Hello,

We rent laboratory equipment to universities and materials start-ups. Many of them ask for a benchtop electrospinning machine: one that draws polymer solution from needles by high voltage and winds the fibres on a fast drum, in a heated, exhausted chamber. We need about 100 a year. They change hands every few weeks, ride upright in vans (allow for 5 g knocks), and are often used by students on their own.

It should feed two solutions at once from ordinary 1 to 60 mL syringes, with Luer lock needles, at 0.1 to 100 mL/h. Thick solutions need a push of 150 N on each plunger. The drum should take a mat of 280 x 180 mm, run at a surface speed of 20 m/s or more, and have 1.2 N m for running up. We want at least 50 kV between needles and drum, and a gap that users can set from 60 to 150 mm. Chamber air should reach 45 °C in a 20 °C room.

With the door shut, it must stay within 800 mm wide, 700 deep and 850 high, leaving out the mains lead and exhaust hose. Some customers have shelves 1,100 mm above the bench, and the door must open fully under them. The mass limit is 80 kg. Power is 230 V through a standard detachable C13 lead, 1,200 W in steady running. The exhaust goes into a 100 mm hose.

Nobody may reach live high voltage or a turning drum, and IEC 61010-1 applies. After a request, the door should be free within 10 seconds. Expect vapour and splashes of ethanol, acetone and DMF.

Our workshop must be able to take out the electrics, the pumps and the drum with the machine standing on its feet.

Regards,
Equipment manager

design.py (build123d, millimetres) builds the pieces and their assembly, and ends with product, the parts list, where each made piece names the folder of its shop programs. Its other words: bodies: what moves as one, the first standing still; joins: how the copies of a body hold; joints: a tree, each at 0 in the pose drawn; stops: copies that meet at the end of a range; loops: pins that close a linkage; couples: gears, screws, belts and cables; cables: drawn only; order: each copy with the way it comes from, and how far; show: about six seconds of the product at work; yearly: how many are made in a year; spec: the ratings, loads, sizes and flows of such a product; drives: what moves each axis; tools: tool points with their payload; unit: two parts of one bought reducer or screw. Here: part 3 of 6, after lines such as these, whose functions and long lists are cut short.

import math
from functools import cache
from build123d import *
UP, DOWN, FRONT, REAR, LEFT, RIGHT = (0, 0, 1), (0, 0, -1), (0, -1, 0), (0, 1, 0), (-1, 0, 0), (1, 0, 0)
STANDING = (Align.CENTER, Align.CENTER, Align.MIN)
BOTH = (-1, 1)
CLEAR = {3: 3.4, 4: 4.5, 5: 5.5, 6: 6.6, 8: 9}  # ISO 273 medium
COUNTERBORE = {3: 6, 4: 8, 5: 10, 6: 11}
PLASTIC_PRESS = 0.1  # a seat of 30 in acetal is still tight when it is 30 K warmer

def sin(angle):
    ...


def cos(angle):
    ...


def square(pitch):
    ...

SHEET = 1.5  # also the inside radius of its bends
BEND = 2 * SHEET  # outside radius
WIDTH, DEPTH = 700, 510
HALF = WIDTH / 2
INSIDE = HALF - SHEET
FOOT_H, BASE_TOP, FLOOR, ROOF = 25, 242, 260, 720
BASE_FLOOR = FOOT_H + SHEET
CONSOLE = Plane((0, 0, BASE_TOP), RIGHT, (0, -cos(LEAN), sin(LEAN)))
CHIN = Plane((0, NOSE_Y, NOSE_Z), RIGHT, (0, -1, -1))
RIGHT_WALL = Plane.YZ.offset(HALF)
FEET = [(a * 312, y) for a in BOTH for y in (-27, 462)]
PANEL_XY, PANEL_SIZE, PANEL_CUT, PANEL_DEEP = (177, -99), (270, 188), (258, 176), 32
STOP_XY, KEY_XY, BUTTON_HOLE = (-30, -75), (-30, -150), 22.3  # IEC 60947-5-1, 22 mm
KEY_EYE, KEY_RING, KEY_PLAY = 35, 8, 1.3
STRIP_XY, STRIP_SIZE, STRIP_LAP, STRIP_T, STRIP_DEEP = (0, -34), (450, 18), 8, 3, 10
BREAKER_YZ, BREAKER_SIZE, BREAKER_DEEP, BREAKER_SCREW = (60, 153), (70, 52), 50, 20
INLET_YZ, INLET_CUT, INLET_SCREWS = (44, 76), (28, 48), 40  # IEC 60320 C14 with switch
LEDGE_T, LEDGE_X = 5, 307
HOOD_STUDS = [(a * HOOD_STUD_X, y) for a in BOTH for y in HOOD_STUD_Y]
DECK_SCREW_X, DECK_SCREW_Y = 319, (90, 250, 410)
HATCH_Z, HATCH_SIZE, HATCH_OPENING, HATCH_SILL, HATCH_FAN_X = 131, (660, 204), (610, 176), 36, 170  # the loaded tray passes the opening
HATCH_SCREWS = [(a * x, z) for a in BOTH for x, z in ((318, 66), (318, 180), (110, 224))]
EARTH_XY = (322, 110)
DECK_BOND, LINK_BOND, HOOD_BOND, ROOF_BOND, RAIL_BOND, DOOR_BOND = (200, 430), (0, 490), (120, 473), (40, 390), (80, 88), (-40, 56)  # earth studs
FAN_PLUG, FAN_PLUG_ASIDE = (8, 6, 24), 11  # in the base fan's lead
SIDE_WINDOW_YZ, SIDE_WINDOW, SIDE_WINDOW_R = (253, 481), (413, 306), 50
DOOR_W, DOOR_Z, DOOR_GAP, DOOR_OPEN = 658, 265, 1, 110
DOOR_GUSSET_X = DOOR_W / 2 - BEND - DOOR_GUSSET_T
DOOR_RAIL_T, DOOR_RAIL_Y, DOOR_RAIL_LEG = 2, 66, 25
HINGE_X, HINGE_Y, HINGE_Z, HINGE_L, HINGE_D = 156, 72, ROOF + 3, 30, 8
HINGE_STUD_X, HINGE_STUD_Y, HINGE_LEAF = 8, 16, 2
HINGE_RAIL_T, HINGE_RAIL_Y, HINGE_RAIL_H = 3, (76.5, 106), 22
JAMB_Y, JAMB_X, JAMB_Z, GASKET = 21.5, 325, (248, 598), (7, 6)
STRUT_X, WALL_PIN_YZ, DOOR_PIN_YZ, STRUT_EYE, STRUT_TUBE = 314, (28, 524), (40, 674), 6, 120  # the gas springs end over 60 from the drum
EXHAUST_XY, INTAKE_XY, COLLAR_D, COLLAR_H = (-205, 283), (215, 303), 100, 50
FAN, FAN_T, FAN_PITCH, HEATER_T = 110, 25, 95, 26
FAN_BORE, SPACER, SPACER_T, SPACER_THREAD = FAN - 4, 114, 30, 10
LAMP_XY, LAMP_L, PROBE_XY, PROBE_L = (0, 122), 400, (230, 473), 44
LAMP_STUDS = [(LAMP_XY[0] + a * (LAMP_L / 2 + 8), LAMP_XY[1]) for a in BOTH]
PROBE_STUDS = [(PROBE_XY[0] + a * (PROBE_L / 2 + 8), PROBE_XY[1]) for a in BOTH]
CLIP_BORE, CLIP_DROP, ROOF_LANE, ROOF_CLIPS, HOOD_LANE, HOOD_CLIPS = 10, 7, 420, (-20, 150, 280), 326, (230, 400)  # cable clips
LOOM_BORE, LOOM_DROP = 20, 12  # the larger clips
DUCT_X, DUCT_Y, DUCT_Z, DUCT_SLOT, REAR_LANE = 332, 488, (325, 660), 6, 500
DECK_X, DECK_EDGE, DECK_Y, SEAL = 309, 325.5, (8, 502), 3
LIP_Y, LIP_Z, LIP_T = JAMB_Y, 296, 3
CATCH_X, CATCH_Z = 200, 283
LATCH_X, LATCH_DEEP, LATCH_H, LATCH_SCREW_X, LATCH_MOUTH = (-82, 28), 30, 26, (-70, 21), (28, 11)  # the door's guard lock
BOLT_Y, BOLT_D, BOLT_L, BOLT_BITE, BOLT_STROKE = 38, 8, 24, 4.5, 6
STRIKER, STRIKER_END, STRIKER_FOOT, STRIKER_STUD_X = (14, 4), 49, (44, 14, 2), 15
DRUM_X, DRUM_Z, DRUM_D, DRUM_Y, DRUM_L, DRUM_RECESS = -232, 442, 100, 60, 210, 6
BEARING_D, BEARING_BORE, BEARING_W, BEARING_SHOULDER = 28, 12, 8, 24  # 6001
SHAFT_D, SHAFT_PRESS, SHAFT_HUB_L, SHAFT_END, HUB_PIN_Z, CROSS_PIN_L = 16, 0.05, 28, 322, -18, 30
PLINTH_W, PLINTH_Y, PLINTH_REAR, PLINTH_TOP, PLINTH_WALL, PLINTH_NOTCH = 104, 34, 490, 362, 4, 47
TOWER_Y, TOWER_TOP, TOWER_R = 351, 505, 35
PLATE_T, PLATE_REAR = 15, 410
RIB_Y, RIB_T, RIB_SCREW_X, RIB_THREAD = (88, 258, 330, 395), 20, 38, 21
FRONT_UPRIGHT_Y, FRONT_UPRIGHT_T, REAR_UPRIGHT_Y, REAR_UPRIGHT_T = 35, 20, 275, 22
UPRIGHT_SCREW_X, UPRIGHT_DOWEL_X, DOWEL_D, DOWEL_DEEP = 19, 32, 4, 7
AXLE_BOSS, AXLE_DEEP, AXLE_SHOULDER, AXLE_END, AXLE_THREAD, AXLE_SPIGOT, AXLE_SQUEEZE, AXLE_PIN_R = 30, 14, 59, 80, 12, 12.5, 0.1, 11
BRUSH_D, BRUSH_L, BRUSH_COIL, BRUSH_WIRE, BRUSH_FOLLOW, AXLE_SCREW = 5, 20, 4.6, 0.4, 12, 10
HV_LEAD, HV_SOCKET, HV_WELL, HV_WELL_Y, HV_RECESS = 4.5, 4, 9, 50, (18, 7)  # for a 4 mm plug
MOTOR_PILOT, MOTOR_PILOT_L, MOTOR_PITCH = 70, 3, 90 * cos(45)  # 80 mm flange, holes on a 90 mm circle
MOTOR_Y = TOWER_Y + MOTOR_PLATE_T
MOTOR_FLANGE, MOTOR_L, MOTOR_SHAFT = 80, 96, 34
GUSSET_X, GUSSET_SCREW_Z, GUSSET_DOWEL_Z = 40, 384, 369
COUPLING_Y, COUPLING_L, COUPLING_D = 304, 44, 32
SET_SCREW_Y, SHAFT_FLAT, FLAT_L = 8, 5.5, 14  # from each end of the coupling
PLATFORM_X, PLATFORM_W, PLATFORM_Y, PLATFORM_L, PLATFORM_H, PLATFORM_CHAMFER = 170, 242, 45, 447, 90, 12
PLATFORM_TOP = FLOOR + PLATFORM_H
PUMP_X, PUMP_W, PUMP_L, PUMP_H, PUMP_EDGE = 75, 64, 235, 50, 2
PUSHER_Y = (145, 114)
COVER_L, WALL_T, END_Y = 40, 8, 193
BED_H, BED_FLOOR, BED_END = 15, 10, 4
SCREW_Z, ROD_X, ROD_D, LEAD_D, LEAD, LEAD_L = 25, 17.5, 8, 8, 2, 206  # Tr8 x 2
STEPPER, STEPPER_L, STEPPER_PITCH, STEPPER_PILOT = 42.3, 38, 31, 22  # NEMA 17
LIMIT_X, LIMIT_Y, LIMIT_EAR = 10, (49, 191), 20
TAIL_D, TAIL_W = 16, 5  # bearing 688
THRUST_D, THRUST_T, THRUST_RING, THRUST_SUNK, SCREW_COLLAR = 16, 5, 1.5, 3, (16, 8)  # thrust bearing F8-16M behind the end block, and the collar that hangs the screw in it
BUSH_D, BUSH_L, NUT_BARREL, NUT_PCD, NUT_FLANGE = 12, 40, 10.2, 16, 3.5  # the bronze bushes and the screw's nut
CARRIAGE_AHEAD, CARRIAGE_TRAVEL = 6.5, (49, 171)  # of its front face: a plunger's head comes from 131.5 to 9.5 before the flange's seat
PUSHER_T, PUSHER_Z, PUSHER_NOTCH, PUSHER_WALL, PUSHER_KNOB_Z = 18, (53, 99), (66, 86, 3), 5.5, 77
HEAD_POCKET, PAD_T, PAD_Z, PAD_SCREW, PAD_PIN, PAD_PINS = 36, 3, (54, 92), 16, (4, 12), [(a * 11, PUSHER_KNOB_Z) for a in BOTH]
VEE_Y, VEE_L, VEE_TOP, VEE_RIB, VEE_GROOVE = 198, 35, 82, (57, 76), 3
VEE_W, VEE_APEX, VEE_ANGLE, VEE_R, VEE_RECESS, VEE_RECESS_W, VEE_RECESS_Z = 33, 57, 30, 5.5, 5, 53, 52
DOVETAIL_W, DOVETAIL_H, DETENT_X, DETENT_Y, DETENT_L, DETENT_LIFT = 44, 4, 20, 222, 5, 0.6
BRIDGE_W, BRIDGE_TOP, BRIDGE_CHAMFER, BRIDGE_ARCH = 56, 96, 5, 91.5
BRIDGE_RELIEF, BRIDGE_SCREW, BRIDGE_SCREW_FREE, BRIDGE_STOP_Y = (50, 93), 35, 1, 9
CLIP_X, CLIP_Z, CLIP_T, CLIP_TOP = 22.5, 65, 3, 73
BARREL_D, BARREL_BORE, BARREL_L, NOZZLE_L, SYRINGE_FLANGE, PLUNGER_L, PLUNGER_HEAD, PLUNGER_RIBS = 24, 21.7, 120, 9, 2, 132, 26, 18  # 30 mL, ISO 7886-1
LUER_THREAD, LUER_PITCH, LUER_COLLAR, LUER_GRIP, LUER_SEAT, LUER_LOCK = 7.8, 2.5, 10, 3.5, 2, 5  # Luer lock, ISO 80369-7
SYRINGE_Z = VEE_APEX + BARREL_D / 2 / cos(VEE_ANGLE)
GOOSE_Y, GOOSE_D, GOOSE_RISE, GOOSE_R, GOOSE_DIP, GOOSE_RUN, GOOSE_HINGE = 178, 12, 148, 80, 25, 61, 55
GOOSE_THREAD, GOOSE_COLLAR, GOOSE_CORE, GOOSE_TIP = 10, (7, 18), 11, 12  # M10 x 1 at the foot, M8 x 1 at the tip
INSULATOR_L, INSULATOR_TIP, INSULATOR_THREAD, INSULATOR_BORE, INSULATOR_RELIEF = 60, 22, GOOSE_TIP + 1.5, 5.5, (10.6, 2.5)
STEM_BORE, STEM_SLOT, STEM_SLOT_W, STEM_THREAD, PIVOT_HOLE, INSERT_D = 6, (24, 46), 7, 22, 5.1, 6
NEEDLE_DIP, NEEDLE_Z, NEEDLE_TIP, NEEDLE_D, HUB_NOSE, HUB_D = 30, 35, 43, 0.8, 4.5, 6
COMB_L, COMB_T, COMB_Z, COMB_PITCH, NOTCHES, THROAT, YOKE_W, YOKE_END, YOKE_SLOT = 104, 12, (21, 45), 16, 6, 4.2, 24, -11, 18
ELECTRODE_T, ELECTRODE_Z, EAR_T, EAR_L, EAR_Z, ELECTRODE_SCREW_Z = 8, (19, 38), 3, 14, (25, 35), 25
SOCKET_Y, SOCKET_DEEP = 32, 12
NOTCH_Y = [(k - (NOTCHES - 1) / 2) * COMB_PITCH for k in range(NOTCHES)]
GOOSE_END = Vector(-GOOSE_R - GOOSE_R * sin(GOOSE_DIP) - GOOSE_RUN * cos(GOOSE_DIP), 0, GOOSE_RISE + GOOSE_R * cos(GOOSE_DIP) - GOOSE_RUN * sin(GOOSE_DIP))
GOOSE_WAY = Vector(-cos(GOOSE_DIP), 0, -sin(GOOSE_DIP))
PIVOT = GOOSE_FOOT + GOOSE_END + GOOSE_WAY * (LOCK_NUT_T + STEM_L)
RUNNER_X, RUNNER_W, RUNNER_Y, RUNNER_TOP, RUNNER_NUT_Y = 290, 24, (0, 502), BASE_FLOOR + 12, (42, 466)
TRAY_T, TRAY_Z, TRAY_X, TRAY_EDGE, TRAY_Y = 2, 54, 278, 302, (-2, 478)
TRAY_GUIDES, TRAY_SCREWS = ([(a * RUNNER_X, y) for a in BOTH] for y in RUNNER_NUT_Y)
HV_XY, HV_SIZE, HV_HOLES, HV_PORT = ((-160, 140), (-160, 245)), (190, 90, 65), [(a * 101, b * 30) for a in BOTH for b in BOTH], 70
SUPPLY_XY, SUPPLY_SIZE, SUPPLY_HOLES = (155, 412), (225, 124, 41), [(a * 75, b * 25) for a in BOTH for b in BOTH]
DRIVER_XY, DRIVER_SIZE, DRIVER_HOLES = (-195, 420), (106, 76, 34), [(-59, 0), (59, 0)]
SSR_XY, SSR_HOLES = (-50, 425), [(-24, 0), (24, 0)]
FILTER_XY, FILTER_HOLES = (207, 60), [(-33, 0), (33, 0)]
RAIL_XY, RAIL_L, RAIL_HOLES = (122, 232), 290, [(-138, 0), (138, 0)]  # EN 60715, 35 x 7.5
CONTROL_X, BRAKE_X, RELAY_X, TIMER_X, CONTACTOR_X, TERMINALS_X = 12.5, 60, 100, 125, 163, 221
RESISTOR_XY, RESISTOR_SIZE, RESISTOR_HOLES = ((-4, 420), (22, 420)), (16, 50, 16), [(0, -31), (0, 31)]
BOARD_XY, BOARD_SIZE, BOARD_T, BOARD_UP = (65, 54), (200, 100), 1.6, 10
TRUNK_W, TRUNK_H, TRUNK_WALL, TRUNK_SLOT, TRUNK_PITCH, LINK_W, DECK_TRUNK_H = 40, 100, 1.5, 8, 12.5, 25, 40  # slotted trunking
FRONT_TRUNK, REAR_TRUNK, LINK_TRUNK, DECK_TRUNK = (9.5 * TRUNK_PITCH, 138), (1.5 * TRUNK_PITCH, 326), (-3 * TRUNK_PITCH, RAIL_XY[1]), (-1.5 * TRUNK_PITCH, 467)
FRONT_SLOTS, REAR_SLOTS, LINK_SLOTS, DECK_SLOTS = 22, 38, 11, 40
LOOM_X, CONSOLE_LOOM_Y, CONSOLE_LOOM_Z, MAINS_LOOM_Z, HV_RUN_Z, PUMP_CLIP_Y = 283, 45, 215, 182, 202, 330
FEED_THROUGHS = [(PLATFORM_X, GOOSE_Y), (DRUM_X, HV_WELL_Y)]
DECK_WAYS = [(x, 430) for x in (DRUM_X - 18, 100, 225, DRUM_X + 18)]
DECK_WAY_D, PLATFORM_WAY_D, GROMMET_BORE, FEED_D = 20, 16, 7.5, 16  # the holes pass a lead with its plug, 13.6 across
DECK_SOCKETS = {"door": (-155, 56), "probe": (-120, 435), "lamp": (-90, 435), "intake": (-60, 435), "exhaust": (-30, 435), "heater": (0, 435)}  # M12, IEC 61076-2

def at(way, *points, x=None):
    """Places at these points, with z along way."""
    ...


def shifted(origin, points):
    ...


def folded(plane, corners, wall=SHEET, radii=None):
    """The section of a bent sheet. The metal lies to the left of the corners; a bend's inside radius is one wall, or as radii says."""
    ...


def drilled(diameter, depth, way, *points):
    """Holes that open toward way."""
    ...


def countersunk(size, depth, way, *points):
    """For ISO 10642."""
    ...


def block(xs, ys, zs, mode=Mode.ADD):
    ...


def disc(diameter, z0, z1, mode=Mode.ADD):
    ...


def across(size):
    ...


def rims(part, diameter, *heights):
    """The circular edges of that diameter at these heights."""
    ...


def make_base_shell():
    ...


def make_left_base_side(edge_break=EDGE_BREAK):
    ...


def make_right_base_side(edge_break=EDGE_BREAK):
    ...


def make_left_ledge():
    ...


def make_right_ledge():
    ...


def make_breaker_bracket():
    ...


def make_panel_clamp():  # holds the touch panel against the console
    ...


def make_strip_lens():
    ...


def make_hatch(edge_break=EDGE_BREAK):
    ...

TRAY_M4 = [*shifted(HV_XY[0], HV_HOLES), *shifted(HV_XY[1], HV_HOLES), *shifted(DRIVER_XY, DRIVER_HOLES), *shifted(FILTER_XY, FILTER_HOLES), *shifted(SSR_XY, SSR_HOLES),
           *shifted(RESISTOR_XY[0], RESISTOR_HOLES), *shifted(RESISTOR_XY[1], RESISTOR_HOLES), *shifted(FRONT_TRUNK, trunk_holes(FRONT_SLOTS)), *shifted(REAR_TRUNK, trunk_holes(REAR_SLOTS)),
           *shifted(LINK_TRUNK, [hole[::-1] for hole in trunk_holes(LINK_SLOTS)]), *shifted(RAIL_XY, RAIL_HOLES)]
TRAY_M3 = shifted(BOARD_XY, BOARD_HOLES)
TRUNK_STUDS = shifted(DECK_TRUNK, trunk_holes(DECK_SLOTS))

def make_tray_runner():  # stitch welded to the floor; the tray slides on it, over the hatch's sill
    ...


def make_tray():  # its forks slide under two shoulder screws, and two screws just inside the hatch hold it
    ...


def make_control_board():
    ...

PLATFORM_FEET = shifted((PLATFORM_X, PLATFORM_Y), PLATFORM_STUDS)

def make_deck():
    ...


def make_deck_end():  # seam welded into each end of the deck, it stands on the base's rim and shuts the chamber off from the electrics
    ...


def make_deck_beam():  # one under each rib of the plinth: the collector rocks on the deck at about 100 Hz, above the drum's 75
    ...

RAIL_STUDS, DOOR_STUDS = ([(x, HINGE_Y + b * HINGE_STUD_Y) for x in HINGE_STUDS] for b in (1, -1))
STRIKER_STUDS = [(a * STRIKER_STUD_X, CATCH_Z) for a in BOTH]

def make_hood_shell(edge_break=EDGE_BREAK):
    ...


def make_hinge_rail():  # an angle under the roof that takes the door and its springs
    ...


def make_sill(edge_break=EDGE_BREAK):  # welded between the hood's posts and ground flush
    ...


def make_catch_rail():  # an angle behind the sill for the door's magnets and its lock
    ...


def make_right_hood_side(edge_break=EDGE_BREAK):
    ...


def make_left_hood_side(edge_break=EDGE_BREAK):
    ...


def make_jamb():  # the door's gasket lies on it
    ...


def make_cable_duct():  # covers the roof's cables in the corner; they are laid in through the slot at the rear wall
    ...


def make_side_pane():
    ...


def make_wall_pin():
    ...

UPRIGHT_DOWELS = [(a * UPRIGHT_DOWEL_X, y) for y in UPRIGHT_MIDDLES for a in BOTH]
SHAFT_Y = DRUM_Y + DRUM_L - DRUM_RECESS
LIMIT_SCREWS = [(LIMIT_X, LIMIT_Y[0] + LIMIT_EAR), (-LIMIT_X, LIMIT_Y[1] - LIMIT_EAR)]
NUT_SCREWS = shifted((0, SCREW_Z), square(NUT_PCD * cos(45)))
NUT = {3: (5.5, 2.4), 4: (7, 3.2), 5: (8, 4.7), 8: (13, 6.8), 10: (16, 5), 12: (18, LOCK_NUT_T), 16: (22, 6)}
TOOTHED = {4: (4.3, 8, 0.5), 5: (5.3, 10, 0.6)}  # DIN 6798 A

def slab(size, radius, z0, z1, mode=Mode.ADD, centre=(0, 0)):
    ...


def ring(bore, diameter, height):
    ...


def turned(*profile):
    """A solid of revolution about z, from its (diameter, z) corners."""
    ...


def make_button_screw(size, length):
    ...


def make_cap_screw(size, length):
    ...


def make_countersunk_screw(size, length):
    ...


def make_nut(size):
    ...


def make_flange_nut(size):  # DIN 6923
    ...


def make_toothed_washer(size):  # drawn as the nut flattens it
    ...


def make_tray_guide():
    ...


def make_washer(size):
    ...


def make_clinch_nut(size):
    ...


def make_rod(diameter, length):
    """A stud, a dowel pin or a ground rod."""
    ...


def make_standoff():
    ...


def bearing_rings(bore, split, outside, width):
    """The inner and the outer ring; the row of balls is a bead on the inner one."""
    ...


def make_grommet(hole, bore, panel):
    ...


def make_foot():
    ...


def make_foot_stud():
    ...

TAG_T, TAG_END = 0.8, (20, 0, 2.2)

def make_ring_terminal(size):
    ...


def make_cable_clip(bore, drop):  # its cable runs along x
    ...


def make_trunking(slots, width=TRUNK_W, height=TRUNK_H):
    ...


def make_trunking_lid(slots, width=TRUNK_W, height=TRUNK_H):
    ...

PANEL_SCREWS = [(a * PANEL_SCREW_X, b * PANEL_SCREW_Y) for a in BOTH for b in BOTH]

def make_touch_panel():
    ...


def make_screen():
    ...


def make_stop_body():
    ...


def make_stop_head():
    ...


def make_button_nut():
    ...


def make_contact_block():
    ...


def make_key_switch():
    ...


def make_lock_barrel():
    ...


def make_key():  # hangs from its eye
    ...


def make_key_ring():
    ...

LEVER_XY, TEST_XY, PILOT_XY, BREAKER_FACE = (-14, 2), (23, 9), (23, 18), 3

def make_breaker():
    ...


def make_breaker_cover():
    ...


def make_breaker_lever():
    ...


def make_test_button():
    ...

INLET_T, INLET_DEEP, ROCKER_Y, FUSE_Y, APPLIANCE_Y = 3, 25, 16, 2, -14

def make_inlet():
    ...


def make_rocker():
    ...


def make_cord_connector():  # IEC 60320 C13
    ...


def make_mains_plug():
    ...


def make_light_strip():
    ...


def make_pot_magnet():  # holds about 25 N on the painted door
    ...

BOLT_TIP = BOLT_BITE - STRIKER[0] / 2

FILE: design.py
def make_door_lock():
    back = LIP_Y + LIP_T
    with BuildPart() as lock:
        block(LATCH_X, (back, back + LATCH_DEEP), across(LATCH_H))
        fillet(lock.edges().filter_by(Axis.X), 2)
        block(across(LATCH_MOUTH[0]), (back, STRIKER_END + 2), across(LATCH_MOUTH[1]), Mode.SUBTRACT)
        drilled(BOLT_D + 0.1, BOLT_L + BOLT_STROKE, RIGHT, (BOLT_TIP, BOLT_Y, 0))
        drilled(CLEAR[4], LATCH_DEEP, FRONT, *[(x, back, 0) for x in LATCH_SCREW_X])
        with BuildSketch(Plane.XY.offset(LATCH_H / 2)), Locations((LATCH_X[0] / 2, BOLT_Y)):  # auxiliary release, for a triangular key
            RegularPolygon(4, 3)
        extrude(amount=-3, mode=Mode.SUBTRACT)
    return lock.part


def make_door_striker():
    with BuildPart() as striker:
        block(across(STRIKER_FOOT[0]), (SHEET, SHEET + STRIKER_FOOT[2]), across(STRIKER_FOOT[1]))
        block(across(STRIKER[0]), (SHEET, STRIKER_END), across(STRIKER[1]))
        chamfer(striker.faces().sort_by(Axis.Y)[-1].edges(), 1)
        block((-STRIKER[0], BOLT_TIP + 0.5), [BOLT_Y + y for y in across(BOLT_D + 1)], across(STRIKER[1]), Mode.SUBTRACT)
        drilled(CLEAR[4], STRIKER_FOOT[2], FRONT, *[(x, SHEET, 0) for x, z in STRIKER_STUDS])
    return striker.part


def make_gasket():  # of EPDM foam; the door's flange presses a third into it
    with BuildPart() as gasket:
        block(across(GASKET[0]), (-GASKET[1], 0), (DOOR_Z + BEND, JAMB_Z[1] - 2))
    return gasket.part


def make_deck_seal():  # a bead round the deck's foot
    size, centre = (2 * DECK_EDGE, DECK_Y[1] - DECK_Y[0]), (0, sum(DECK_Y) / 2)
    with BuildPart() as bead:
        extrude(**slab((size[0] + 2 * SEAL, size[1] + 2 * SEAL), SEAL, 0, SEAL, centre=centre))
        block(across(size[0]), DECK_Y, (0, SEAL), Mode.SUBTRACT)
    return bead.part


SOCKET_NECK, SOCKET_BODY, ELBOW_SEAT, ELBOW_Z, ELBOW_L = 14, 12, 7, 26, 26


@cache
def make_deck_socket():  # goes in from below, with its lead
    return turned((0, -SOCKET_BODY), (18, -SOCKET_BODY), (18, -SHEET), (12, -SHEET), (12, SOCKET_NECK - 0.5), (11, SOCKET_NECK), (0, SOCKET_NECK))


@cache
def make_deck_plug():  # its lead leaves along y
    with BuildPart() as plug:
        add(turned((12, ELBOW_SEAT), (15, ELBOW_SEAT), (15, 19), (13, 19), (13, ELBOW_Z + 6), (0, ELBOW_Z + 6), (0, SOCKET_NECK), (12, SOCKET_NECK)))
        with Locations(*at(REAR, (0, 0, ELBOW_Z))):
            Cylinder(5, ELBOW_L, align=STANDING)
    return plug.part


FLANGE_T = 2

def make_collar():  # for a 100 mm hose
    with BuildPart() as collar:
        extrude(**slab((FAN, FAN), 8, 0, FLANGE_T))
        disc(COLLAR_D, 0, COLLAR_H)
        fillet(rims(collar, COLLAR_D, FLANGE_T, COLLAR_H), 1)
        disc(COLLAR_D - 4, 0, COLLAR_H, Mode.SUBTRACT)
        drilled(CLEAR[4], FLANGE_T, UP, *[(x, y, FLANGE_T) for x, y in square(FAN_PITCH)])
    return collar.part


@cache
def make_fan_frame():  # the air leaves past its struts, along -z
    with BuildPart() as frame:
        extrude(**slab((FAN, FAN), 6, -FAN_T, 0))
        disc(FAN_BORE, -FAN_T, 0, Mode.SUBTRACT)
        disc(40, -FAN_T, 3 - FAN_T)
        disc(8, -FAN_T, -8)
        block(across(FAN), across(5), (-FAN_T, 3 - FAN_T))
        block(across(5), across(FAN), (-FAN_T, 3 - FAN_T))
        drilled(CLEAR[4], FAN_T, UP, *[(x, y, 0) for x, y in square(FAN_PITCH)])
    return frame.part


@cache
def make_fan_rotor():
    with BuildPart() as rotor:
        with Locations((0, 0, -11.5)), PolarLocations(35, 7):
            Box(34, 24, 1.2, rotation=(40, 0, 0))
        disc(FAN - 7, -FAN_T, 0, Mode.INTERSECT)
        disc(42, 3.5 - FAN_T, -2)
        disc(8.1, -FAN_T, -8, Mode.SUBTRACT)
    return rotor.part


def make_fan_lead_plug():  # plug and socket, mated
    with BuildPart() as pair:
        extrude(**slab(FAN_PLUG[:2], 1, 0, FAN_PLUG[2]))
    return pair.part


def make_heater():
    with BuildPart() as heater:
        extrude(**slab((FAN, FAN), 6, -HEATER_T, 0))
        with Locations((0, 0, -HEATER_T / 2)), GridLocations(8, 0, 10, 1):
            Box(5, 80, HEATER_T, mode=Mode.SUBTRACT)
        drilled(CLEAR[4], HEATER_T, UP, *[(x, y, 0) for x, y in square(FAN_PITCH)])
    return heater.part


EAR = 2


def boxed(size, holes, radius=2):
    """A unit in a box on a base plate, with a hole in each ear"""
    reach = [max(size[k], 2 * max(abs(hole[k]) for hole in holes) + 12) for k in (0, 1)]
    with BuildPart() as unit:
        extrude(**slab(reach, radius, 0, EAR))
        extrude(**slab(size[:2], radius, 0, size[2]))
        drilled(CLEAR[4], EAR, UP, *[(x, y, EAR) for x, y in holes])
    return unit.part


LAMP_SIZE, PROBE_SIZE, SSR_SIZE, FILTER_SIZE, HV_TOWER = (LAMP_L, 20, 10), (PROBE_L, 20, 16), (36, 45, 23), (54, 45, 28), 15


def make_lamp():
    return boxed(LAMP_SIZE, [(x - LAMP_XY[0], 0) for x, y in LAMP_STUDS])


def make_probe():
    return boxed(PROBE_SIZE, [(x - PROBE_XY[0], 0) for x, y in PROBE_STUDS])


@cache
def make_high_voltage_module():
    with BuildPart() as module:
        add(boxed(HV_SIZE, HV_HOLES, 4))
        with Locations((HV_PORT, 0, HV_SIZE[2])):
            Cylinder(10, HV_TOWER, align=STANDING)
    return module.part


STRIP_SEAT, TERMINAL_H, TERMINAL_PITCH = 10, 8, 12
SUPPLY_WAYS, SUPPLY_STRIP_X, SUPPLY_STRIP_W = 9, -101, 20


def make_terminal_strip(ways, width):  # screw terminals between barriers
    with BuildPart() as strip:
        Box(width, ways * TERMINAL_PITCH + 1.5, TERMINAL_H, align=STANDING)
        with GridLocations(0, TERMINAL_PITCH, 1, ways + 1):
            Box(width, 1.5, TERMINAL_H + 4, align=STANDING)
    return strip.part


def make_filter_contact():  # from a line terminal through the filter to its load terminal
    with BuildPart() as contact:
        Box(8, 38, 1, align=STANDING)
    return contact.part


def make_power_supply():
    with BuildPart() as supply:
        Box(*SUPPLY_SIZE, align=STANDING)
        block((-SUPPLY_SIZE[0] / 2, 18 - SUPPLY_SIZE[0] / 2), across(SUPPLY_SIZE[1]), (STRIP_SEAT + 2, SUPPLY_SIZE[2]), Mode.SUBTRACT)
        with Locations((SUPPLY_STRIP_X, 0, STRIP_SEAT)):  # the cover laps over the barrier strip
            Box(SUPPLY_STRIP_W, SUPPLY_WAYS * TERMINAL_PITCH + 1.5, TERMINAL_H + 4, align=STANDING, mode=Mode.SUBTRACT)
        drilled(4, 5, DOWN, *[(x, y, 0) for x, y in SUPPLY_HOLES])
        with Locations((8, 0, SUPPLY_SIZE[2])), GridLocations(12, 50, 14, 2):  # vents
            Box(5, 40, 2, mode=Mode.SUBTRACT)
    return supply.part


RAIL_H = 7.5
CONTROL_SIZE, RELAY_SIZE, CONTACTOR_SIZE, TERMINALS_SIZE = (40, 125, 113), (22.5, 100, 95), (45, 58, 57), (62, 50, 42)


def make_rail():
    half = [(17.5, RAIL_H), (12.5, RAIL_H), (12.5, 1)]
    with BuildPart() as rail:
        extrude(folded(Plane.YZ, [*half, *[(-y, z) for y, z in half[::-1]]], 1, dict.fromkeys(range(1, 5), 0.5)), RAIL_L / 2, both=True)
        drilled(CLEAR[4], 1, UP, *[(x, y, 1) for x, y in RAIL_HOLES])
    return rail.part


def make_rail_unit(size):
    """A unit that snaps on the rail"""
    with BuildPart() as unit:
        Box(*size, align=STANDING)
        for b in BOTH:
            with BuildSketch(Plane.YZ):
                Polygon((b * 17.5, 0), (b * 17.5, -1), (b * 16.9, -1), (b * 17.8, -4), (b * 19, -4), (b * 19, 0), align=None)
            extrude(amount=size[0] / 2, both=True)
    return unit.part


def make_feed_through():
    return turned((HV_LEAD + 0.3, 6), (22, 6), (22, 0), (FEED_D, 0), (FEED_D, -40), (HV_LEAD + 0.3, -40))


# ---------------------------------------------------------------- bought for the collector, the pumps and the needle head

def make_carbon_brush():  # the spring's end sits on its neck and draws it out
    neck = BRUSH_COIL - 2 * BRUSH_WIRE
    return turned((0, -2), (neck, -2), (neck, 0), (BRUSH_D, 0), (BRUSH_D, BRUSH_L - 0.4), (BRUSH_D - 0.8, BRUSH_L), (0, BRUSH_L))


MOTOR_EARTH = (0, -25)  # M4 in its rear face


def make_drum_motor():
    with BuildPart() as motor:
        block(across(MOTOR_FLANGE), across(MOTOR_FLANGE), (-MOTOR_L, 0))
        chamfer(motor.edges().filter_by(Axis.Z), 4)
        disc(MOTOR_PILOT - 0.04, 0, MOTOR_PILOT_L)
        disc(BEARING_BORE + 0.1, 8 - MOTOR_L, MOTOR_PILOT_L, Mode.SUBTRACT)
        disc(41, 14 - MOTOR_L, -14, Mode.SUBTRACT)
        drilled(5, 12, UP, *[(x, y, 0) for x, y in square(MOTOR_PITCH)])
        drilled(4, 9, DOWN, (*MOTOR_EARTH, -MOTOR_L))
    return motor.part


def make_drum_motor_rotor():
    with BuildPart() as rotor:
        disc(BEARING_BORE, 8.1 - MOTOR_L, MOTOR_SHAFT)
        disc(40, 14.1 - MOTOR_L, -14.1)
        block(across(SHAFT_D), (SHAFT_FLAT, SHAFT_D), (MOTOR_SHAFT - FLAT_L, MOTOR_SHAFT), Mode.SUBTRACT)
    return rotor.part


SET_SCREW_Z = COUPLING_L - SET_SCREW_Y


def make_coupling():
    with BuildPart() as coupling:
        disc(COUPLING_D, 0, COUPLING_L)
        chamfer(coupling.edges().filter_by(GeomType.CIRCLE), 0.8)
        for z in (COUPLING_L / 2 - 6, COUPLING_L / 2 + 5):  # the spider lies between these
            disc(COUPLING_D, z, z + 1, Mode.SUBTRACT)
            disc(COUPLING_D - 3, z, z + 1)
        drilled(BEARING_BORE, SHAFT_END - COUPLING_Y, DOWN, (0, 0, 0))
        drilled(BEARING_BORE, SHAFT_END - COUPLING_Y, UP, (0, 0, COUPLING_L))
        drilled(4, COUPLING_D / 2, REAR, (0, COUPLING_D / 2, SET_SCREW_Z))
        drilled(DOWEL_D, COUPLING_D, RIGHT, (COUPLING_D / 2, 0, SET_SCREW_Y))
    return coupling.part


@cache
def make_hole_plug():
    return turned((0, 1), (10, 1), (13, 0.4), (13, 0), (COUNTERBORE[5] + 0.2, 0), (COUNTERBORE[5] + 0.2, -2), (COUNTERBORE[5] - 0.6, -2.5), (0, -2.5))


@cache
def make_stepper():
    with BuildPart() as motor:
        block(across(STEPPER), across(STEPPER), (-STEPPER_L, 0))
        chamfer(motor.edges().filter_by(Axis.Z), 4)
        disc(STEPPER_PILOT, 0, 2)
        disc(LEAD_D + 0.1, 4 - STEPPER_L, 2, Mode.SUBTRACT)
        disc(26, 8 - STEPPER_L, -8, Mode.SUBTRACT)
        drilled(3, 5, UP, *[(x, y, 0) for x, y in square(STEPPER_PITCH)])
    return motor.part


def make_lead_screw():
    return turned((0, 4.1 - STEPPER_L), (LEAD_D, 4.1 - STEPPER_L), (LEAD_D, 8.1 - STEPPER_L), (25, 8.1 - STEPPER_L), (25, -8.1), (LEAD_D, -8.1), (LEAD_D, LEAD_L - 0.8), (LEAD_D - 1.6, LEAD_L), (0, LEAD_L))


def make_lead_nut():
    with BuildPart() as nut:
        add(turned((LEAD_D + 0.1, -NUT_FLANGE), (21.8, -NUT_FLANGE), (21.8, 0), (NUT_BARREL, 0), (NUT_BARREL, 10), (LEAD_D + 0.1, 10)))
        drilled(3, NUT_FLANGE, UP, *[(x, z - SCREW_Z, 0) for x, z in NUT_SCREWS])
    return nut.part


def make_thrust_seat():  # the fixed washer of the thrust bearing; its balls are drawn as a bead
    bore, bead, top = LEAD_D + 0.3, THRUST_D - 1.4, THRUST_T - THRUST_RING - 0.02
    return turned((bore, 0), (THRUST_D, 0), (THRUST_D, THRUST_RING), (bead, THRUST_RING), (bead, top), (bore, top))


LIMIT_T = 5


@cache
def make_limit_switch():  # its screw is the origin
    with BuildPart() as switch:
        block(across(8), (-LIMIT_EAR, 4), (-LIMIT_T, 0))
        countersunk(3, LIMIT_T, UP, (0, 0, 0))
    return switch.part


@cache
def make_detent(diameter):  # a ball plunger, drawn with its ball a little pressed in
    ball = (diameter - 1) / 2
    with BuildPart() as detent:
        with Locations((0, 0, DETENT_LIFT - ball)):
            Sphere(ball)
        disc(diameter + PLASTIC_PRESS, -DETENT_L, 0)
    return detent.part


def make_barrel():
    with BuildPart() as barrel:
        with BuildSketch():
            SlotOverall(40, BARREL_D + 2)
        extrude(amount=SYRINGE_FLANGE)
        disc(BARREL_D, 0, BARREL_L)
        disc(LUER_COLLAR, BARREL_L, BARREL_L + LUER_SEAT + LUER_LOCK)
        disc(LUER_THREAD, BARREL_L, BARREL_L + NOZZLE_L, Mode.SUBTRACT)
        disc(4, BARREL_L, BARREL_L + NOZZLE_L)  # Luer taper, ISO 80369-7
        disc(BARREL_BORE, 0, BARREL_L - 1.5, Mode.SUBTRACT)
        disc(2, 0, BARREL_L + NOZZLE_L, Mode.SUBTRACT)
    return barrel.part


def make_plunger():
    with BuildPart() as plunger:
        disc(PLUNGER_HEAD, 0, SYRINGE_FLANGE)
        block(across(PLUNGER_RIBS), across(1.5), (0, PLUNGER_L - 8))
        block(across(1.5), across(PLUNGER_RIBS), (0, PLUNGER_L - 8))
        disc(BARREL_BORE, PLUNGER_L - 8, PLUNGER_L)
    return plunger.part


LUER_L, HUB_END = 16, 11.5


def make_luer_socket():  # joins the feed tube to the syringe
    return turned((4, 0), (LUER_THREAD, 0), (LUER_THREAD, LUER_LOCK), (6.5, LUER_LOCK), (6.5, 9), (3.5, LUER_L), (1, LUER_L), (1, 7), (4, 7))


def make_luer_plug():  # joins the feed tube to the needle
    return turned((1, -6), (4, -6), (4, 0), (LUER_THREAD, 0), (LUER_THREAD, -LUER_GRIP), (LUER_COLLAR, -LUER_GRIP), (LUER_COLLAR, 1), (4, 1), (2.5, 5), (1, 5))


def make_needle_hub():  # a stock hub: a plain taper ahead of Luer lock lugs, ISO 80369-7; its nose stops on the electrode
    nose, lugs = -COMB_T / 2, HUB_END - LUER_GRIP
    return turned((NEEDLE_D, nose), (HUB_NOSE, nose), (HUB_D, lugs), (LUER_THREAD, lugs), (LUER_THREAD, HUB_END), (4, HUB_END), (4, 3), (NEEDLE_D, 0))


def make_needle():
    return turned((0.5, 0), (NEEDLE_D, 0), (NEEDLE_D, -NEEDLE_TIP), (0.5, -NEEDLE_TIP))


GOOSE_BEND_END = GOOSE_END - GOOSE_WAY * GOOSE_RUN
CORE_END = GOOSE_END - GOOSE_WAY * INSULATOR_L


def make_gooseneck_base():  # the arm bends just above it
    with BuildPart() as base:
        disc(10, -GOOSE_THREAD, GOOSE_COLLAR[0])
        disc(GOOSE_D + 4, *GOOSE_COLLAR)
        disc(GOOSE_D - 0.02, GOOSE_COLLAR[1], GOOSE_HINGE)
        with Locations((0, 0, GOOSE_HINGE)):
            Sphere(GOOSE_D / 2)
        disc(STEM_BORE, -GOOSE_THREAD, GOOSE_RISE, Mode.SUBTRACT)
    return base.part


def arched(outside, bore, start, end):
    """A tube along the gooseneck, from the height start to the point end."""
    with BuildLine() as path:
        Line((0, 0, start), (0, 0, GOOSE_RISE))
        TangentArc((0, 0, GOOSE_RISE), GOOSE_BEND_END, tangent=UP)
        Line(GOOSE_BEND_END, end)
    with BuildPart() as tube:
        with BuildSketch(Plane.XY.offset(start)):
            Circle(outside / 2)
            Circle(bore / 2, mode=Mode.SUBTRACT)
        sweep(path=path.line)
    return tube.part


def make_gooseneck():
    with BuildPart() as neck:
        add(arched(GOOSE_CORE, STEM_BORE, GOOSE_HINGE + 3, CORE_END))
        with Locations(*at(GOOSE_WAY, CORE_END)):
            add(ring(INSULATOR_BORE, 8, GOOSE_TIP))
        with Locations((0, 0, GOOSE_HINGE)):
            Sphere(GOOSE_D / 2 + 0.05, mode=Mode.SUBTRACT)
    return neck.part


def make_gooseneck_sleeve():  # shrunk over gooseneck and insulator
    return arched(GOOSE_D, GOOSE_CORE, GOOSE_HINGE + 3, GOOSE_END)


KNOB_D, KNOB_STUD = 25, 25


def make_star_knob():
    with BuildPart() as knob:
        with BuildSketch(Plane.XY.offset(8)) as star:
            Circle(KNOB_D / 2)
            with PolarLocations(KNOB_D / 2 + 1, 6):
                Circle(4.2, mode=Mode.SUBTRACT)
            fillet(star.vertices(), 1.5)
        extrude(amount=7)
        disc(12, 0, 16)
        add(make_knob_stud(), mode=Mode.SUBTRACT)
    return knob.part


def make_knob_stud():  # its head is moulded into the knob
    with BuildPart() as stud:
        disc(5, -KNOB_STUD, 8)
        with BuildSketch(Plane.XY.offset(8)):
            RegularPolygon(4, 6, major_radius=False)
        extrude(amount=3.5)
    return stud.part


PLUG_L = 18


@cache
def make_high_voltage_plug():  # its spring cage is drawn as the socket squeezes it
    return turned((0, -11), (3.4, -11), (4.02, -9), (4.02, -3), (3.8, 0), (7.6, 0), (7.6, PLUG_L - 4), (6, PLUG_L), (0, PLUG_L))

# ---------------------------------------------------------------- places

def each(frames, *places):
    return [frame * place for frame in frames for place in places]


def level(z, way, points):
    return at(way, *[(x, y, z) for x, y in points], x=RIGHT)


def upright_at(y, way, points):
    """Places on a plane of constant y, with their y upward."""
    return at(way, *[(x, y, z) for x, z in points], x=LEFT if way == REAR else RIGHT)


def on_axis(y, way=REAR):
    return upright_at(y, way, [(DRUM_X, DRUM_Z)])[0]


HALF_TURN, FLIP = Rot(0, 0, 180), Rot(180, 0, 0)
PANEL = CONSOLE.location * Pos(*PANEL_XY)
STOP, LOCK = (CONSOLE.location * Pos(*xy) for xy in (STOP_XY, KEY_XY))
KEY = LOCK * Pos(0, 0, KEY_EYE)
RING_CENTRE = KEY.position - (0, 0, KEY_PLAY + KEY_RING)
LENS = CHIN.location * Pos(*STRIP_XY)
BREAKER, INLET = (RIGHT_WALL.location * Pos(*yz) for yz in (BREAKER_YZ, INLET_YZ))
CONNECTOR = INLET * Pos(0, APPLIANCE_Y, INLET_T)
INLET_EARS = [INLET * Pos(a * INLET_SCREWS / 2, 0) for a in BOTH]
MAINS_PLUG = (200, DEPTH + 35, 18)
EARTH = Pos(*EARTH_XY, BASE_FLOOR)
# Every earth tag lies between two toothed washers, and the inlet's has a nut of its own under the other: IEC 61010-1
EARTH_GRIP = 2 * TOOTHED[5][2] + TAG_T
EARTHS = [EARTH * Rot(0, 0, -90), EARTH * Pos(0, 0, EARTH_GRIP + NUT[5][1]) * Rot(0, 0, 90)]
EARTH_TAGS = each(EARTHS, Pos(0, 0, TOOTHED[5][2]))
UNDER_ROOF, UNDER_DECK, UNDER_TOP = ROOF - SHEET, FLOOR - SHEET, PLATFORM_TOP - SHEET
UNDER_RAIL, UNDER_DOOR_RAIL = UNDER_ROOF - HINGE_RAIL_T, UNDER_ROOF - DOOR_RAIL_T
# Each panel's earth stud, on its bare inner face, with x along the tag: hatch, deck, hood, hinge rail, door, roof panel, and the top of the deck for the hood's wire
BONDS = [at(FRONT, (0, DEPTH, HATCH_Z), x=RIGHT)[0], *[at(DOWN, (*xy, z), x=way)[0] for xy, z, way in (
    (DECK_BOND, UNDER_DECK, LEFT), (HOOD_BOND, UNDER_ROOF, RIGHT), (RAIL_BOND, UNDER_RAIL, LEFT), (DOOR_BOND, UNDER_DOOR_RAIL, RIGHT), (ROOF_BOND, ROOF, RIGHT))], Pos(*LINK_BOND, FLOOR)]
BOND_PLATES, BOND_STACKS = (SHEET, SHEET, SHEET, HINGE_RAIL_T, DOOR_RAIL_T, SHEET, SHEET), (1, 1, 2, 1, 1, 1, 1)
ON_WASHER = Pos(0, 0, TOOTHED[4][2])
BOND_TAGS = each([*BONDS, BONDS[2] * Pos(0, 0, TAG_T) * HALF_TURN], ON_WASHER)
BOND_TOPS = [place * ON_WASHER * Pos(0, 0, tags * TAG_T) for place, tags in zip(BONDS, BOND_STACKS)]
CABLE_CLIPS = [*level(ROOF, DOWN, [(x, ROOF_LANE) for x in ROOF_CLIPS]), *at(DOWN, *[(HOOD_LANE, y, UNDER_ROOF) for y in HOOD_CLIPS], x=REAR)]
DECK_CLIPS = [*level(UNDER_DECK, DOWN, [(x, GOOSE_Y) for x in (-190, -70, 50)]), *at(UP, *[(x, PUMP_CLIP_Y, FLOOR) for x, y in DECK_WAYS[1:3]], x=REAR)]
WALL_CLIPS = [*at(RIGHT, *[(-INSIDE, y, HV_RUN_Z) for y in (90, 205)], x=REAR), *at(LEFT, *[(INSIDE, y, MAINS_LOOM_Z) for y in (210, 370)], x=REAR)]
LOOM_CLIPS = [*level(UNDER_DECK, DOWN, [(x, CONSOLE_LOOM_Y) for x in (35, 130, 220)]), *at(LEFT, *[(INSIDE, y, CONSOLE_LOOM_Z) for y in (90, 240, 390)], x=REAR)]
TRUNKS = [Pos(*FRONT_TRUNK, TRAY_Z), Pos(*REAR_TRUNK, TRAY_Z), Pos(*LINK_TRUNK, TRAY_Z) * Rot(0, 0, 90), Pos(*DECK_TRUNK, UNDER_DECK) * FLIP]
SOCKETS = [Pos(*xy, FLOOR) * Rot(0, 0, -90 if name == "door" else 0) for name, xy in DECK_SOCKETS.items()]
DECK_SCREWS = [(a * DECK_SCREW_X, y) for a in BOTH for y in DECK_SCREW_Y]
FANS = [*level(ROOF, UP, (EXHAUST_XY, INTAKE_XY)), *upright_at(DEPTH, REAR, [(HATCH_FAN_X, HATCH_Z)])]
FAN_FRAMES = [FANS[0] * Pos(0, 0, -FAN_T) * FLIP, *FANS[1:]]  # the exhaust fan is turned over, and blows up into the collar
HATCH_PLUG = Pos(HATCH_FAN_X - FAN / 2 - FAN_PLUG_ASIDE, DEPTH - FAN_T / 2, HATCH_Z)
FAN_HOLES = [Pos(x, y) for x, y in square(FAN_PITCH)]
GUARDS = [FANS[0] * Pos(0, 0, -FAN_T - SHEET), FANS[1] * Pos(0, 0, -FAN_T - SPACER_T - HEATER_T - SHEET)]
HINGES = [Pos(a * HINGE_X, HINGE_Y, HINGE_Z) for a in BOTH]
WALL_PINS = [at((-a, 0, 0), (a * INSIDE, *WALL_PIN_YZ), x=UP)[0] for a in BOTH]
DOOR_PINS = [at((-a, 0, 0), (a * DOOR_GUSSET_X, *DOOR_PIN_YZ), x=UP)[0] for a in BOTH]
STRUT_WAY = (Vector(0, *DOOR_PIN_YZ) - Vector(0, *WALL_PIN_YZ)).normalized()
CATCHES = [(a * CATCH_X, CATCH_Z) for a in BOTH]
HV_MODULES = [Pos(*xy, TRAY_Z) * HALF_TURN for xy in HV_XY]
ON_RAIL = TRAY_Z + RAIL_H
BOARD_TOP = TRAY_Z + BOARD_UP + BOARD_T

COLLECTOR = Pos(DRUM_X, 0, PLINTH_TOP)
CAPS = [on_axis(DRUM_Y + DRUM_RECESS, FRONT), on_axis(SHAFT_Y)]
MOTOR = on_axis(MOTOR_Y, FRONT)
MOTOR_BOND = MOTOR * at(DOWN, (*MOTOR_EARTH, -MOTOR_L), x=FRONT)[0]
MOTOR_BOND_TOP = MOTOR_BOND * Pos(0, 0, TAG_T)
BRUSH_PLUG = Pos(DRUM_X, HV_WELL_Y, DRUM_Z - (AXLE_BOSS + PLASTIC_PRESS) / 2) * FLIP
SPRING_PINS = [*each([COLLECTOR], *level(1 - PLATE_T, UP, UPRIGHT_DOWELS)), *upright_at(TOWER_Y + 1, REAR, [(DRUM_X + a * GUSSET_X, GUSSET_DOWEL_Z) for a in BOTH])]
RETAINER_Y = REAR_UPRIGHT_Y + REAR_UPRIGHT_T

PUMPS = [Pos(PLATFORM_X + a * PUMP_X, PLATFORM_Y, PLATFORM_TOP) for a in BOTH]
PUSHERS = [pump * Pos(0, y, 0) for pump, y in zip(PUMPS, PUSHER_Y)]
CARRIAGES = each(PUSHERS, Pos(0, -CARRIAGE_AHEAD, 0))
VEES = each(PUMPS, Pos(0, VEE_Y, 0))
SCREW_AXIS, RODS, SYRINGE_AXIS = [(0, SCREW_Z)], [(a * ROD_X, SCREW_Z) for a in BOTH], [(0, SYRINGE_Z)]
STEPPERS = each(PUMPS, *upright_at(COVER_L, REAR, SCREW_AXIS))
TAILS = each(PUMPS, *upright_at(END_Y, REAR, SCREW_AXIS))
THRUSTS = each(PUMPS, *upright_at(PUMP_L - THRUST_SUNK, REAR, SCREW_AXIS))
LIMITS = each(PUMPS, Pos(*LIMIT_SCREWS[0], BED_FLOOR + LIMIT_T), Pos(*LIMIT_SCREWS[1], BED_FLOOR + LIMIT_T) * HALF_TURN)
BRIDGE_KNOBS = [vee * Pos(0, VEE_L / 2, z) for vee, z in zip(VEES, (SYRINGE_Z + BARREL_D / 2 + BRIDGE_SCREW, BRIDGE_TOP + BRIDGE_SCREW_FREE))]
GRIPPED = (SYRINGE_FLANGE, 0)
CLIPS = [vee * upright_at(VEE_RECESS - gripped - CLIP_T, REAR, [(0, 0)])[0] for vee, gripped in zip(VEES, GRIPPED)]
PADS = [pusher * upright_at(PUSHER_T - gripped - PAD_T, REAR, [(0, 0)])[0] for pusher, gripped in zip(PUSHERS, GRIPPED)]
BARREL = VEES[0] * upright_at(VEE_RECESS - SYRINGE_FLANGE, REAR, SYRINGE_AXIS)[0]
LUER = BARREL * Pos(0, 0, BARREL_L + LUER_SEAT)

STEM = at(-GOOSE_WAY, PIVOT, x=(sin(GOOSE_DIP), 0, -cos(GOOSE_DIP)))[0]
HEAD = Pos(PIVOT) * Rot(0, -NEEDLE_DIP, 0)
NEEDLE = HEAD * at(RIGHT, (0, NOTCH_Y[0], NEEDLE_Z), x=REAR)[0]
KNOB = HEAD * at(FRONT, (0, -YOKE_W / 2, 0), x=RIGHT)[0]
ELECTRODE_PLUG = HEAD * Pos(-(COMB_T + ELECTRODE_T) / 2, SOCKET_Y, ELECTRODE_Z[0]) * FLIP
NEEDLE_SCREWS = [HEAD * Pos(-(COMB_T + ELECTRODE_T) / 2, y, NEEDLE_Z - NEEDLE_D / 2) * FLIP for y in NOTCH_Y]

if __name__ == "__main__":
    button_4x8, cap_3x10, cap_5x8, cap_6x20 = make_button_screw(4, 8), make_cap_screw(3, 10), make_cap_screw(5, 8), make_cap_screw(6, 20)
    nut_4, nut_5, washer_5, stud_4 = make_nut(4), make_nut(5), make_washer(5), make_rod(4, 10)
    bearing_inner, bearing_outer = bearing_rings(BEARING_BORE, 17.1, BEARING_D, BEARING_W)
    tail_inner, tail_outer = bearing_rings(LEAD_D, 10.6, TAIL_D, TAIL_W)
    assembly = Compound(children=[
        Location() * make_base_shell(),  # Base shell-1
        Pos(-HALF, 0, 0) * make_left_base_side(),  # Left base side-1
        Pos(INSIDE, 0, 0) * make_right_base_side(),  # Right base side-1
        Pos(0, 0, BASE_TOP) * make_left_ledge(),  # Left ledge-1
        Pos(0, 0, BASE_TOP) * make_right_ledge(),  # Right ledge-1
        BREAKER * make_breaker_bracket(),  # Breaker bracket-1
        *[place * make_foot() for place in level(FOOT_H, UP, FEET)],  # Foot
        *[place * make_foot_stud() for place in level(FOOT_H, UP, FEET)],  # Foot stud
        *[place * make_nut(8) for place in level(BASE_FLOOR, UP, FEET)],  # Foot nut
        Pos(*EARTH_XY, FOOT_H) * make_rod(5, 20),  # Floor stud-1
        *[place * make_ring_terminal(5) for place in EARTH_TAGS],  # Earth tag
        *[place * make_toothed_washer(5) for place in each(EARTHS, Location(), Pos(0, 0, EARTH_GRIP - TOOTHED[5][2]))],  # Earth washer
        *[place * Pos(0, 0, EARTH_GRIP) * nut_5 for place in EARTHS],  # Earth nut
        *[place * Pos(0, 0, -plate) * stud_4 for place, plate in zip(BONDS, BOND_PLATES)],  # Bonding stud
        *[place * make_ring_terminal(4) for place in BOND_TAGS],  # Bonding tag
        *[place * make_toothed_washer(4) for place in (*BONDS, *BOND_TOPS, MOTOR_BOND_TOP)],  # Bonding washer
        *[place * ON_WASHER * nut_4 for place in BOND_TOPS],  # Bonding nut
        LENS * make_strip_lens(),  # Strip lens-1
        LENS * make_light_strip(),  # Light strip-1
        PANEL * make_touch_panel(),  # Touch panel-1
        PANEL * make_screen(),  # Touch screen-1

        *[place * make_panel_clamp() for place in (PANEL, PANEL * HALF_TURN)],  # Panel clamp
        *[PANEL * place * button_4x8 for place in level(-PANEL_DEEP - SHEET, DOWN, PANEL_SCREWS)],  # Panel screw
        STOP * make_stop_body(),  # Stop button body-1
        STOP * make_stop_head(),  # Stop button head-1
        STOP * Pos(0, 0, -SHEET) * FLIP * make_button_nut(),  # Stop button nut-1
        STOP * make_contact_block(),  # Stop button contacts-1
        LOCK * make_key_switch(),  # Key switch body-1
        LOCK * make_lock_barrel(),  # Key switch barrel-1
        LOCK * Pos(0, 0, -SHEET) * FLIP * make_button_nut(),  # Key switch nut-1
        LOCK * make_contact_block(),  # Key switch contacts-1
        *[place * make_key() for place in (KEY, Pos(RING_CENTRE - (0, 0, KEY_RING + KEY_PLAY)))],  # Key
        at(FRONT, RING_CENTRE, x=RIGHT)[0] * make_key_ring(),  # Key ring-1
        BREAKER * make_breaker(),  # Breaker-1
        BREAKER * make_breaker_cover(),  # Breaker cover-1
        BREAKER * Pos(*LEVER_XY) * make_breaker_lever(),  # Breaker lever-1
        BREAKER * Pos(*TEST_XY) * make_test_button(),  # Breaker test button-1
        *[BREAKER * Pos(a * BREAKER_SCREW, 0, -BREAKER_DEEP - SHEET) * FLIP * button_4x8 for a in BOTH],  # Breaker screw
        INLET * make_inlet(),  # Mains inlet-1
        INLET * Pos(0, ROCKER_Y, INLET_T + 1.5) * make_rocker(),  # Mains rocker-1
        *[ear * Pos(0, 0, INLET_T) * make_countersunk_screw(3, 10) for ear in INLET_EARS],  # Inlet screw
        *[ear * Pos(0, 0, -SHEET) * FLIP * Rot(0, 0, 30) * make_nut(3) for ear in INLET_EARS],  # Inlet nut
        CONNECTOR * make_cord_connector(),  # Cord connector-1
        at(LEFT, MAINS_PLUG, x=REAR)[0] * make_mains_plug(),  # Mains plug-1
        at(REAR, (0, DEPTH, HATCH_Z), x=RIGHT)[0] * make_hatch(),  # Hatch-1
        *[place * make_clinch_nut(4) for place in upright_at(DEPTH - SHEET, FRONT, HATCH_SCREWS)],  # Hatch nut
        *[place * button_4x8 for place in upright_at(DEPTH + SHEET, REAR, HATCH_SCREWS)],  # Hatch screw

        Location() * make_tray(),  # Tray-1
        *[place * make_clinch_nut(4) for place in level(TRAY_Z - TRAY_T, DOWN, TRAY_M4)],  # Unit nut
        *[place * make_clinch_nut(3) for place in level(TRAY_Z - TRAY_T, DOWN, TRAY_M3)],  # Standoff nut
        *[Pos(a * RUNNER_X, 0, RUNNER_TOP) * make_tray_runner() for a in BOTH],  # Tray runner
        *[place * make_clinch_nut(5) for place in level(RUNNER_TOP - SHEET, DOWN, sorted(TRAY_GUIDES + TRAY_SCREWS))],  # Runner nut
        *[place * make_tray_guide() for place in level(RUNNER_TOP, UP, TRAY_GUIDES)],  # Tray guide screw
        *[place * make_toothed_washer(5) for place in level(RUNNER_TOP + TRAY_T, UP, TRAY_SCREWS)],  # Tray washer
        *[place * cap_5x8 for place in level(RUNNER_TOP + TRAY_T + TOOTHED[5][2], UP, TRAY_SCREWS)],  # Tray screw
        TRUNKS[0] * make_trunking(FRONT_SLOTS),  # Front trunking-1
        TRUNKS[0] * make_trunking_lid(FRONT_SLOTS),  # Front trunking lid-1
        TRUNKS[1] * make_trunking(REAR_SLOTS),  # Rear trunking-1
        TRUNKS[1] * make_trunking_lid(REAR_SLOTS),  # Rear trunking lid-1
        TRUNKS[2] * make_trunking(LINK_SLOTS, LINK_W),  # Link trunking-1
        TRUNKS[2] * make_trunking_lid(LINK_SLOTS, LINK_W),  # Link trunking lid-1
        HV_MODULES[0] * make_high_voltage_module(),  # Positive supply-1
        HV_MODULES[1] * make_high_voltage_module(),  # Negative supply-1
        Pos(*DRIVER_XY, TRAY_Z) * boxed(DRIVER_SIZE, DRIVER_HOLES),  # Drum driver-1
        Pos(*FILTER_XY, TRAY_Z) * boxed(FILTER_SIZE, FILTER_HOLES),  # Mains filter-1
        Pos(*FILTER_XY, TRAY_Z + FILTER_SIZE[2]) * Rot(0, 0, 90) * make_terminal_strip(3, 40),  # Filter terminals-1
        *[Pos(FILTER_XY[0] + a * TERMINAL_PITCH, FILTER_XY[1], TRAY_Z + FILTER_SIZE[2] + TERMINAL_H) * make_filter_contact() for a in BOTH],  # Filter contact
        Pos(*SSR_XY, TRAY_Z) * boxed(SSR_SIZE, SSR_HOLES),  # Heater relay-1
        *[Pos(*xy, TRAY_Z) * boxed(RESISTOR_SIZE, RESISTOR_HOLES) for xy in RESISTOR_XY],  # Brake resistor
        *[place * button_4x8 for place in level(TRAY_Z + EAR, UP, TRAY_M4[:-2])],  # Unit screw
        Pos(*SUPPLY_XY, TRAY_Z) * make_power_supply(),  # Power supply-1
        Pos(SUPPLY_XY[0] + SUPPLY_STRIP_X, SUPPLY_XY[1], TRAY_Z + STRIP_SEAT) * make_terminal_strip(SUPPLY_WAYS, SUPPLY_STRIP_W),  # Supply barrier strip-1
        *[place * make_button_screw(4, 6) for place in level(TRAY_Z - TRAY_T, DOWN, shifted(SUPPLY_XY, SUPPLY_HOLES))],  # Supply screw
        Pos(*RAIL_XY, TRAY_Z) * make_rail(),  # DIN rail-1
        *[place * make_button_screw(4, 6) for place in level(TRAY_Z + 1, UP, TRAY_M4[-2:])],  # Rail screw
        Pos(CONTROL_X, RAIL_XY[1], ON_RAIL) * make_rail_unit(CONTROL_SIZE),  # Control supply-1
        Pos(BRAKE_X, RAIL_XY[1], ON_RAIL) * make_rail_unit(CONTACTOR_SIZE),  # Brake contactor-1
        Pos(RELAY_X, RAIL_XY[1], ON_RAIL) * make_rail_unit(RELAY_SIZE),  # Safety relay-1
        Pos(TIMER_X, RAIL_XY[1], ON_RAIL) * make_rail_unit(RELAY_SIZE),  # Release timer-1
        Pos(CONTACTOR_X, RAIL_XY[1], ON_RAIL) * make_rail_unit(CONTACTOR_SIZE),  # Contactor-1
        Pos(TERMINALS_X, RAIL_XY[1], ON_RAIL) * make_rail_unit(TERMINALS_SIZE),  # Terminal block-1
        *[place * make_standoff() for place in level(TRAY_Z, UP, TRAY_M3)],  # Standoff
        Pos(*BOARD_XY, TRAY_Z + BOARD_UP) * make_control_board(),  # Control board-1
        *[place * make_button_screw(3, 6) for place in level(BOARD_TOP, UP, TRAY_M3)],  # Board screw

        Location() * make_deck(),  # Deck-1
        *[Pos(0, y, BASE_TOP) * make_deck_end() for y in (DECK_Y[0], DECK_Y[1] - SHEET)],  # Deck end
        *[Pos(0, y, UNDER_DECK) * make_deck_beam() for y in RIB_Y],  # Deck beam
        Pos(0, 0, BASE_TOP) * make_deck_seal(),  # Deck seal-1
        *[place * washer_5 for place in level(BASE_TOP + SHEET, UP, DECK_SCREWS)],  # Deck washer
        *[place * cap_5x8 for place in level(BASE_TOP + SHEET + 1, UP, DECK_SCREWS)],  # Deck screw
        *[place * make_grommet(DECK_WAY_D, GROMMET_BORE, SHEET) for place in level(FLOOR, UP, DECK_WAYS)],  # Deck grommet
        *[place * make_feed_through() for place in level(FLOOR, UP, FEED_THROUGHS)],  # Feed-through
        *[place * make_nut(16) for place in level(UNDER_DECK, DOWN, FEED_THROUGHS)],  # Feed-through nut
        SOCKETS[0] * make_deck_socket(),  # Lock socket-1
        *[place * make_deck_socket() for place in SOCKETS[1:-1]],  # Deck socket
        SOCKETS[-1] * make_deck_socket(),  # Heater socket-1
        *[place * make_nut(12) for place in SOCKETS],  # Socket nut
        SOCKETS[0] * make_deck_plug(),  # Lock plug-1
        *[place * make_deck_plug() for place in SOCKETS[1:-1]],  # Deck plug
        SOCKETS[-1] * make_deck_plug(),  # Heater plug-1
        TRUNKS[3] * make_trunking(DECK_SLOTS, height=DECK_TRUNK_H),  # Deck trunking-1
        TRUNKS[3] * make_trunking_lid(DECK_SLOTS, height=DECK_TRUNK_H),  # Deck trunking lid-1
        *[place * stud_4 for place in (*level(UNDER_DECK, UP, PLATFORM_FEET), *level(FLOOR, DOWN, TRUNK_STUDS))],  # Deck stud
        *[place * make_flange_nut(4) for place in level(UNDER_DECK - EAR, DOWN, TRUNK_STUDS)],  # Trunking nut
        *[place * make_cable_clip(LOOM_BORE, LOOM_DROP) for place in LOOM_CLIPS],  # Loom clip

        Location() * make_hood_shell(),  # Hood shell-1
        Location() * make_hinge_rail(),  # Hinge rail-1
        *[place * stud_4 for place in level(UNDER_ROOF, DOWN, RAIL_STUDS)],  # Rail stud
        *[place * nut_4 for place in level(UNDER_RAIL - HINGE_LEAF, DOWN, RAIL_STUDS)],  # Rail stud nut
        Pos(0, 0, BASE_TOP) * make_sill(),  # Sill-1
        Location() * make_catch_rail(),  # Catch rail-1
        *[place * make_pot_magnet() for place in upright_at(LIP_Y, FRONT, CATCHES)],  # Door magnet
        *[place * button_4x8 for place in upright_at(LIP_Y + LIP_T, REAR, CATCHES)],  # Magnet screw
        Pos(0, 0, CATCH_Z) * make_door_lock(),  # Door lock-1
        at(RIGHT, (BOLT_TIP - BOLT_L, BOLT_Y, CATCH_Z))[0] * make_rod(BOLT_D, BOLT_L),  # Door lock bolt-1
        *[place * make_button_screw(4, 35) for place in upright_at(LIP_Y + LIP_T + LATCH_DEEP, REAR, [(x, CATCH_Z) for x in LATCH_SCREW_X])],  # Lock screw
        Location() * make_left_hood_side(),  # Left hood side-1
        Location() * make_right_hood_side(),  # Right hood side-1
        *[Pos(a * INSIDE, 0, sum(JAMB_Z) / 2) * Rot(0, 90 - 90 * a, 0) * make_jamb() for a in BOTH],  # Jamb
        Pos(0, 0, DUCT_Z[0]) * make_cable_duct(),  # Cable duct-1
        *[place * make_wall_pin() for place in WALL_PINS],  # Wall pin
        *[Pos(a * (JAMB_X + GASKET[0] / 2), JAMB_Y, 0) * make_gasket() for a in BOTH],  # Gasket
        *[at((-a, 0, 0), (a * INSIDE, *SIDE_WINDOW_YZ), x=REAR)[0] * make_side_pane() for a in BOTH],  # Side pane
        *[place * make_rod(5, 15) for place in level(BASE_TOP - LEDGE_T, UP, HOOD_STUDS)],  # Hood stud
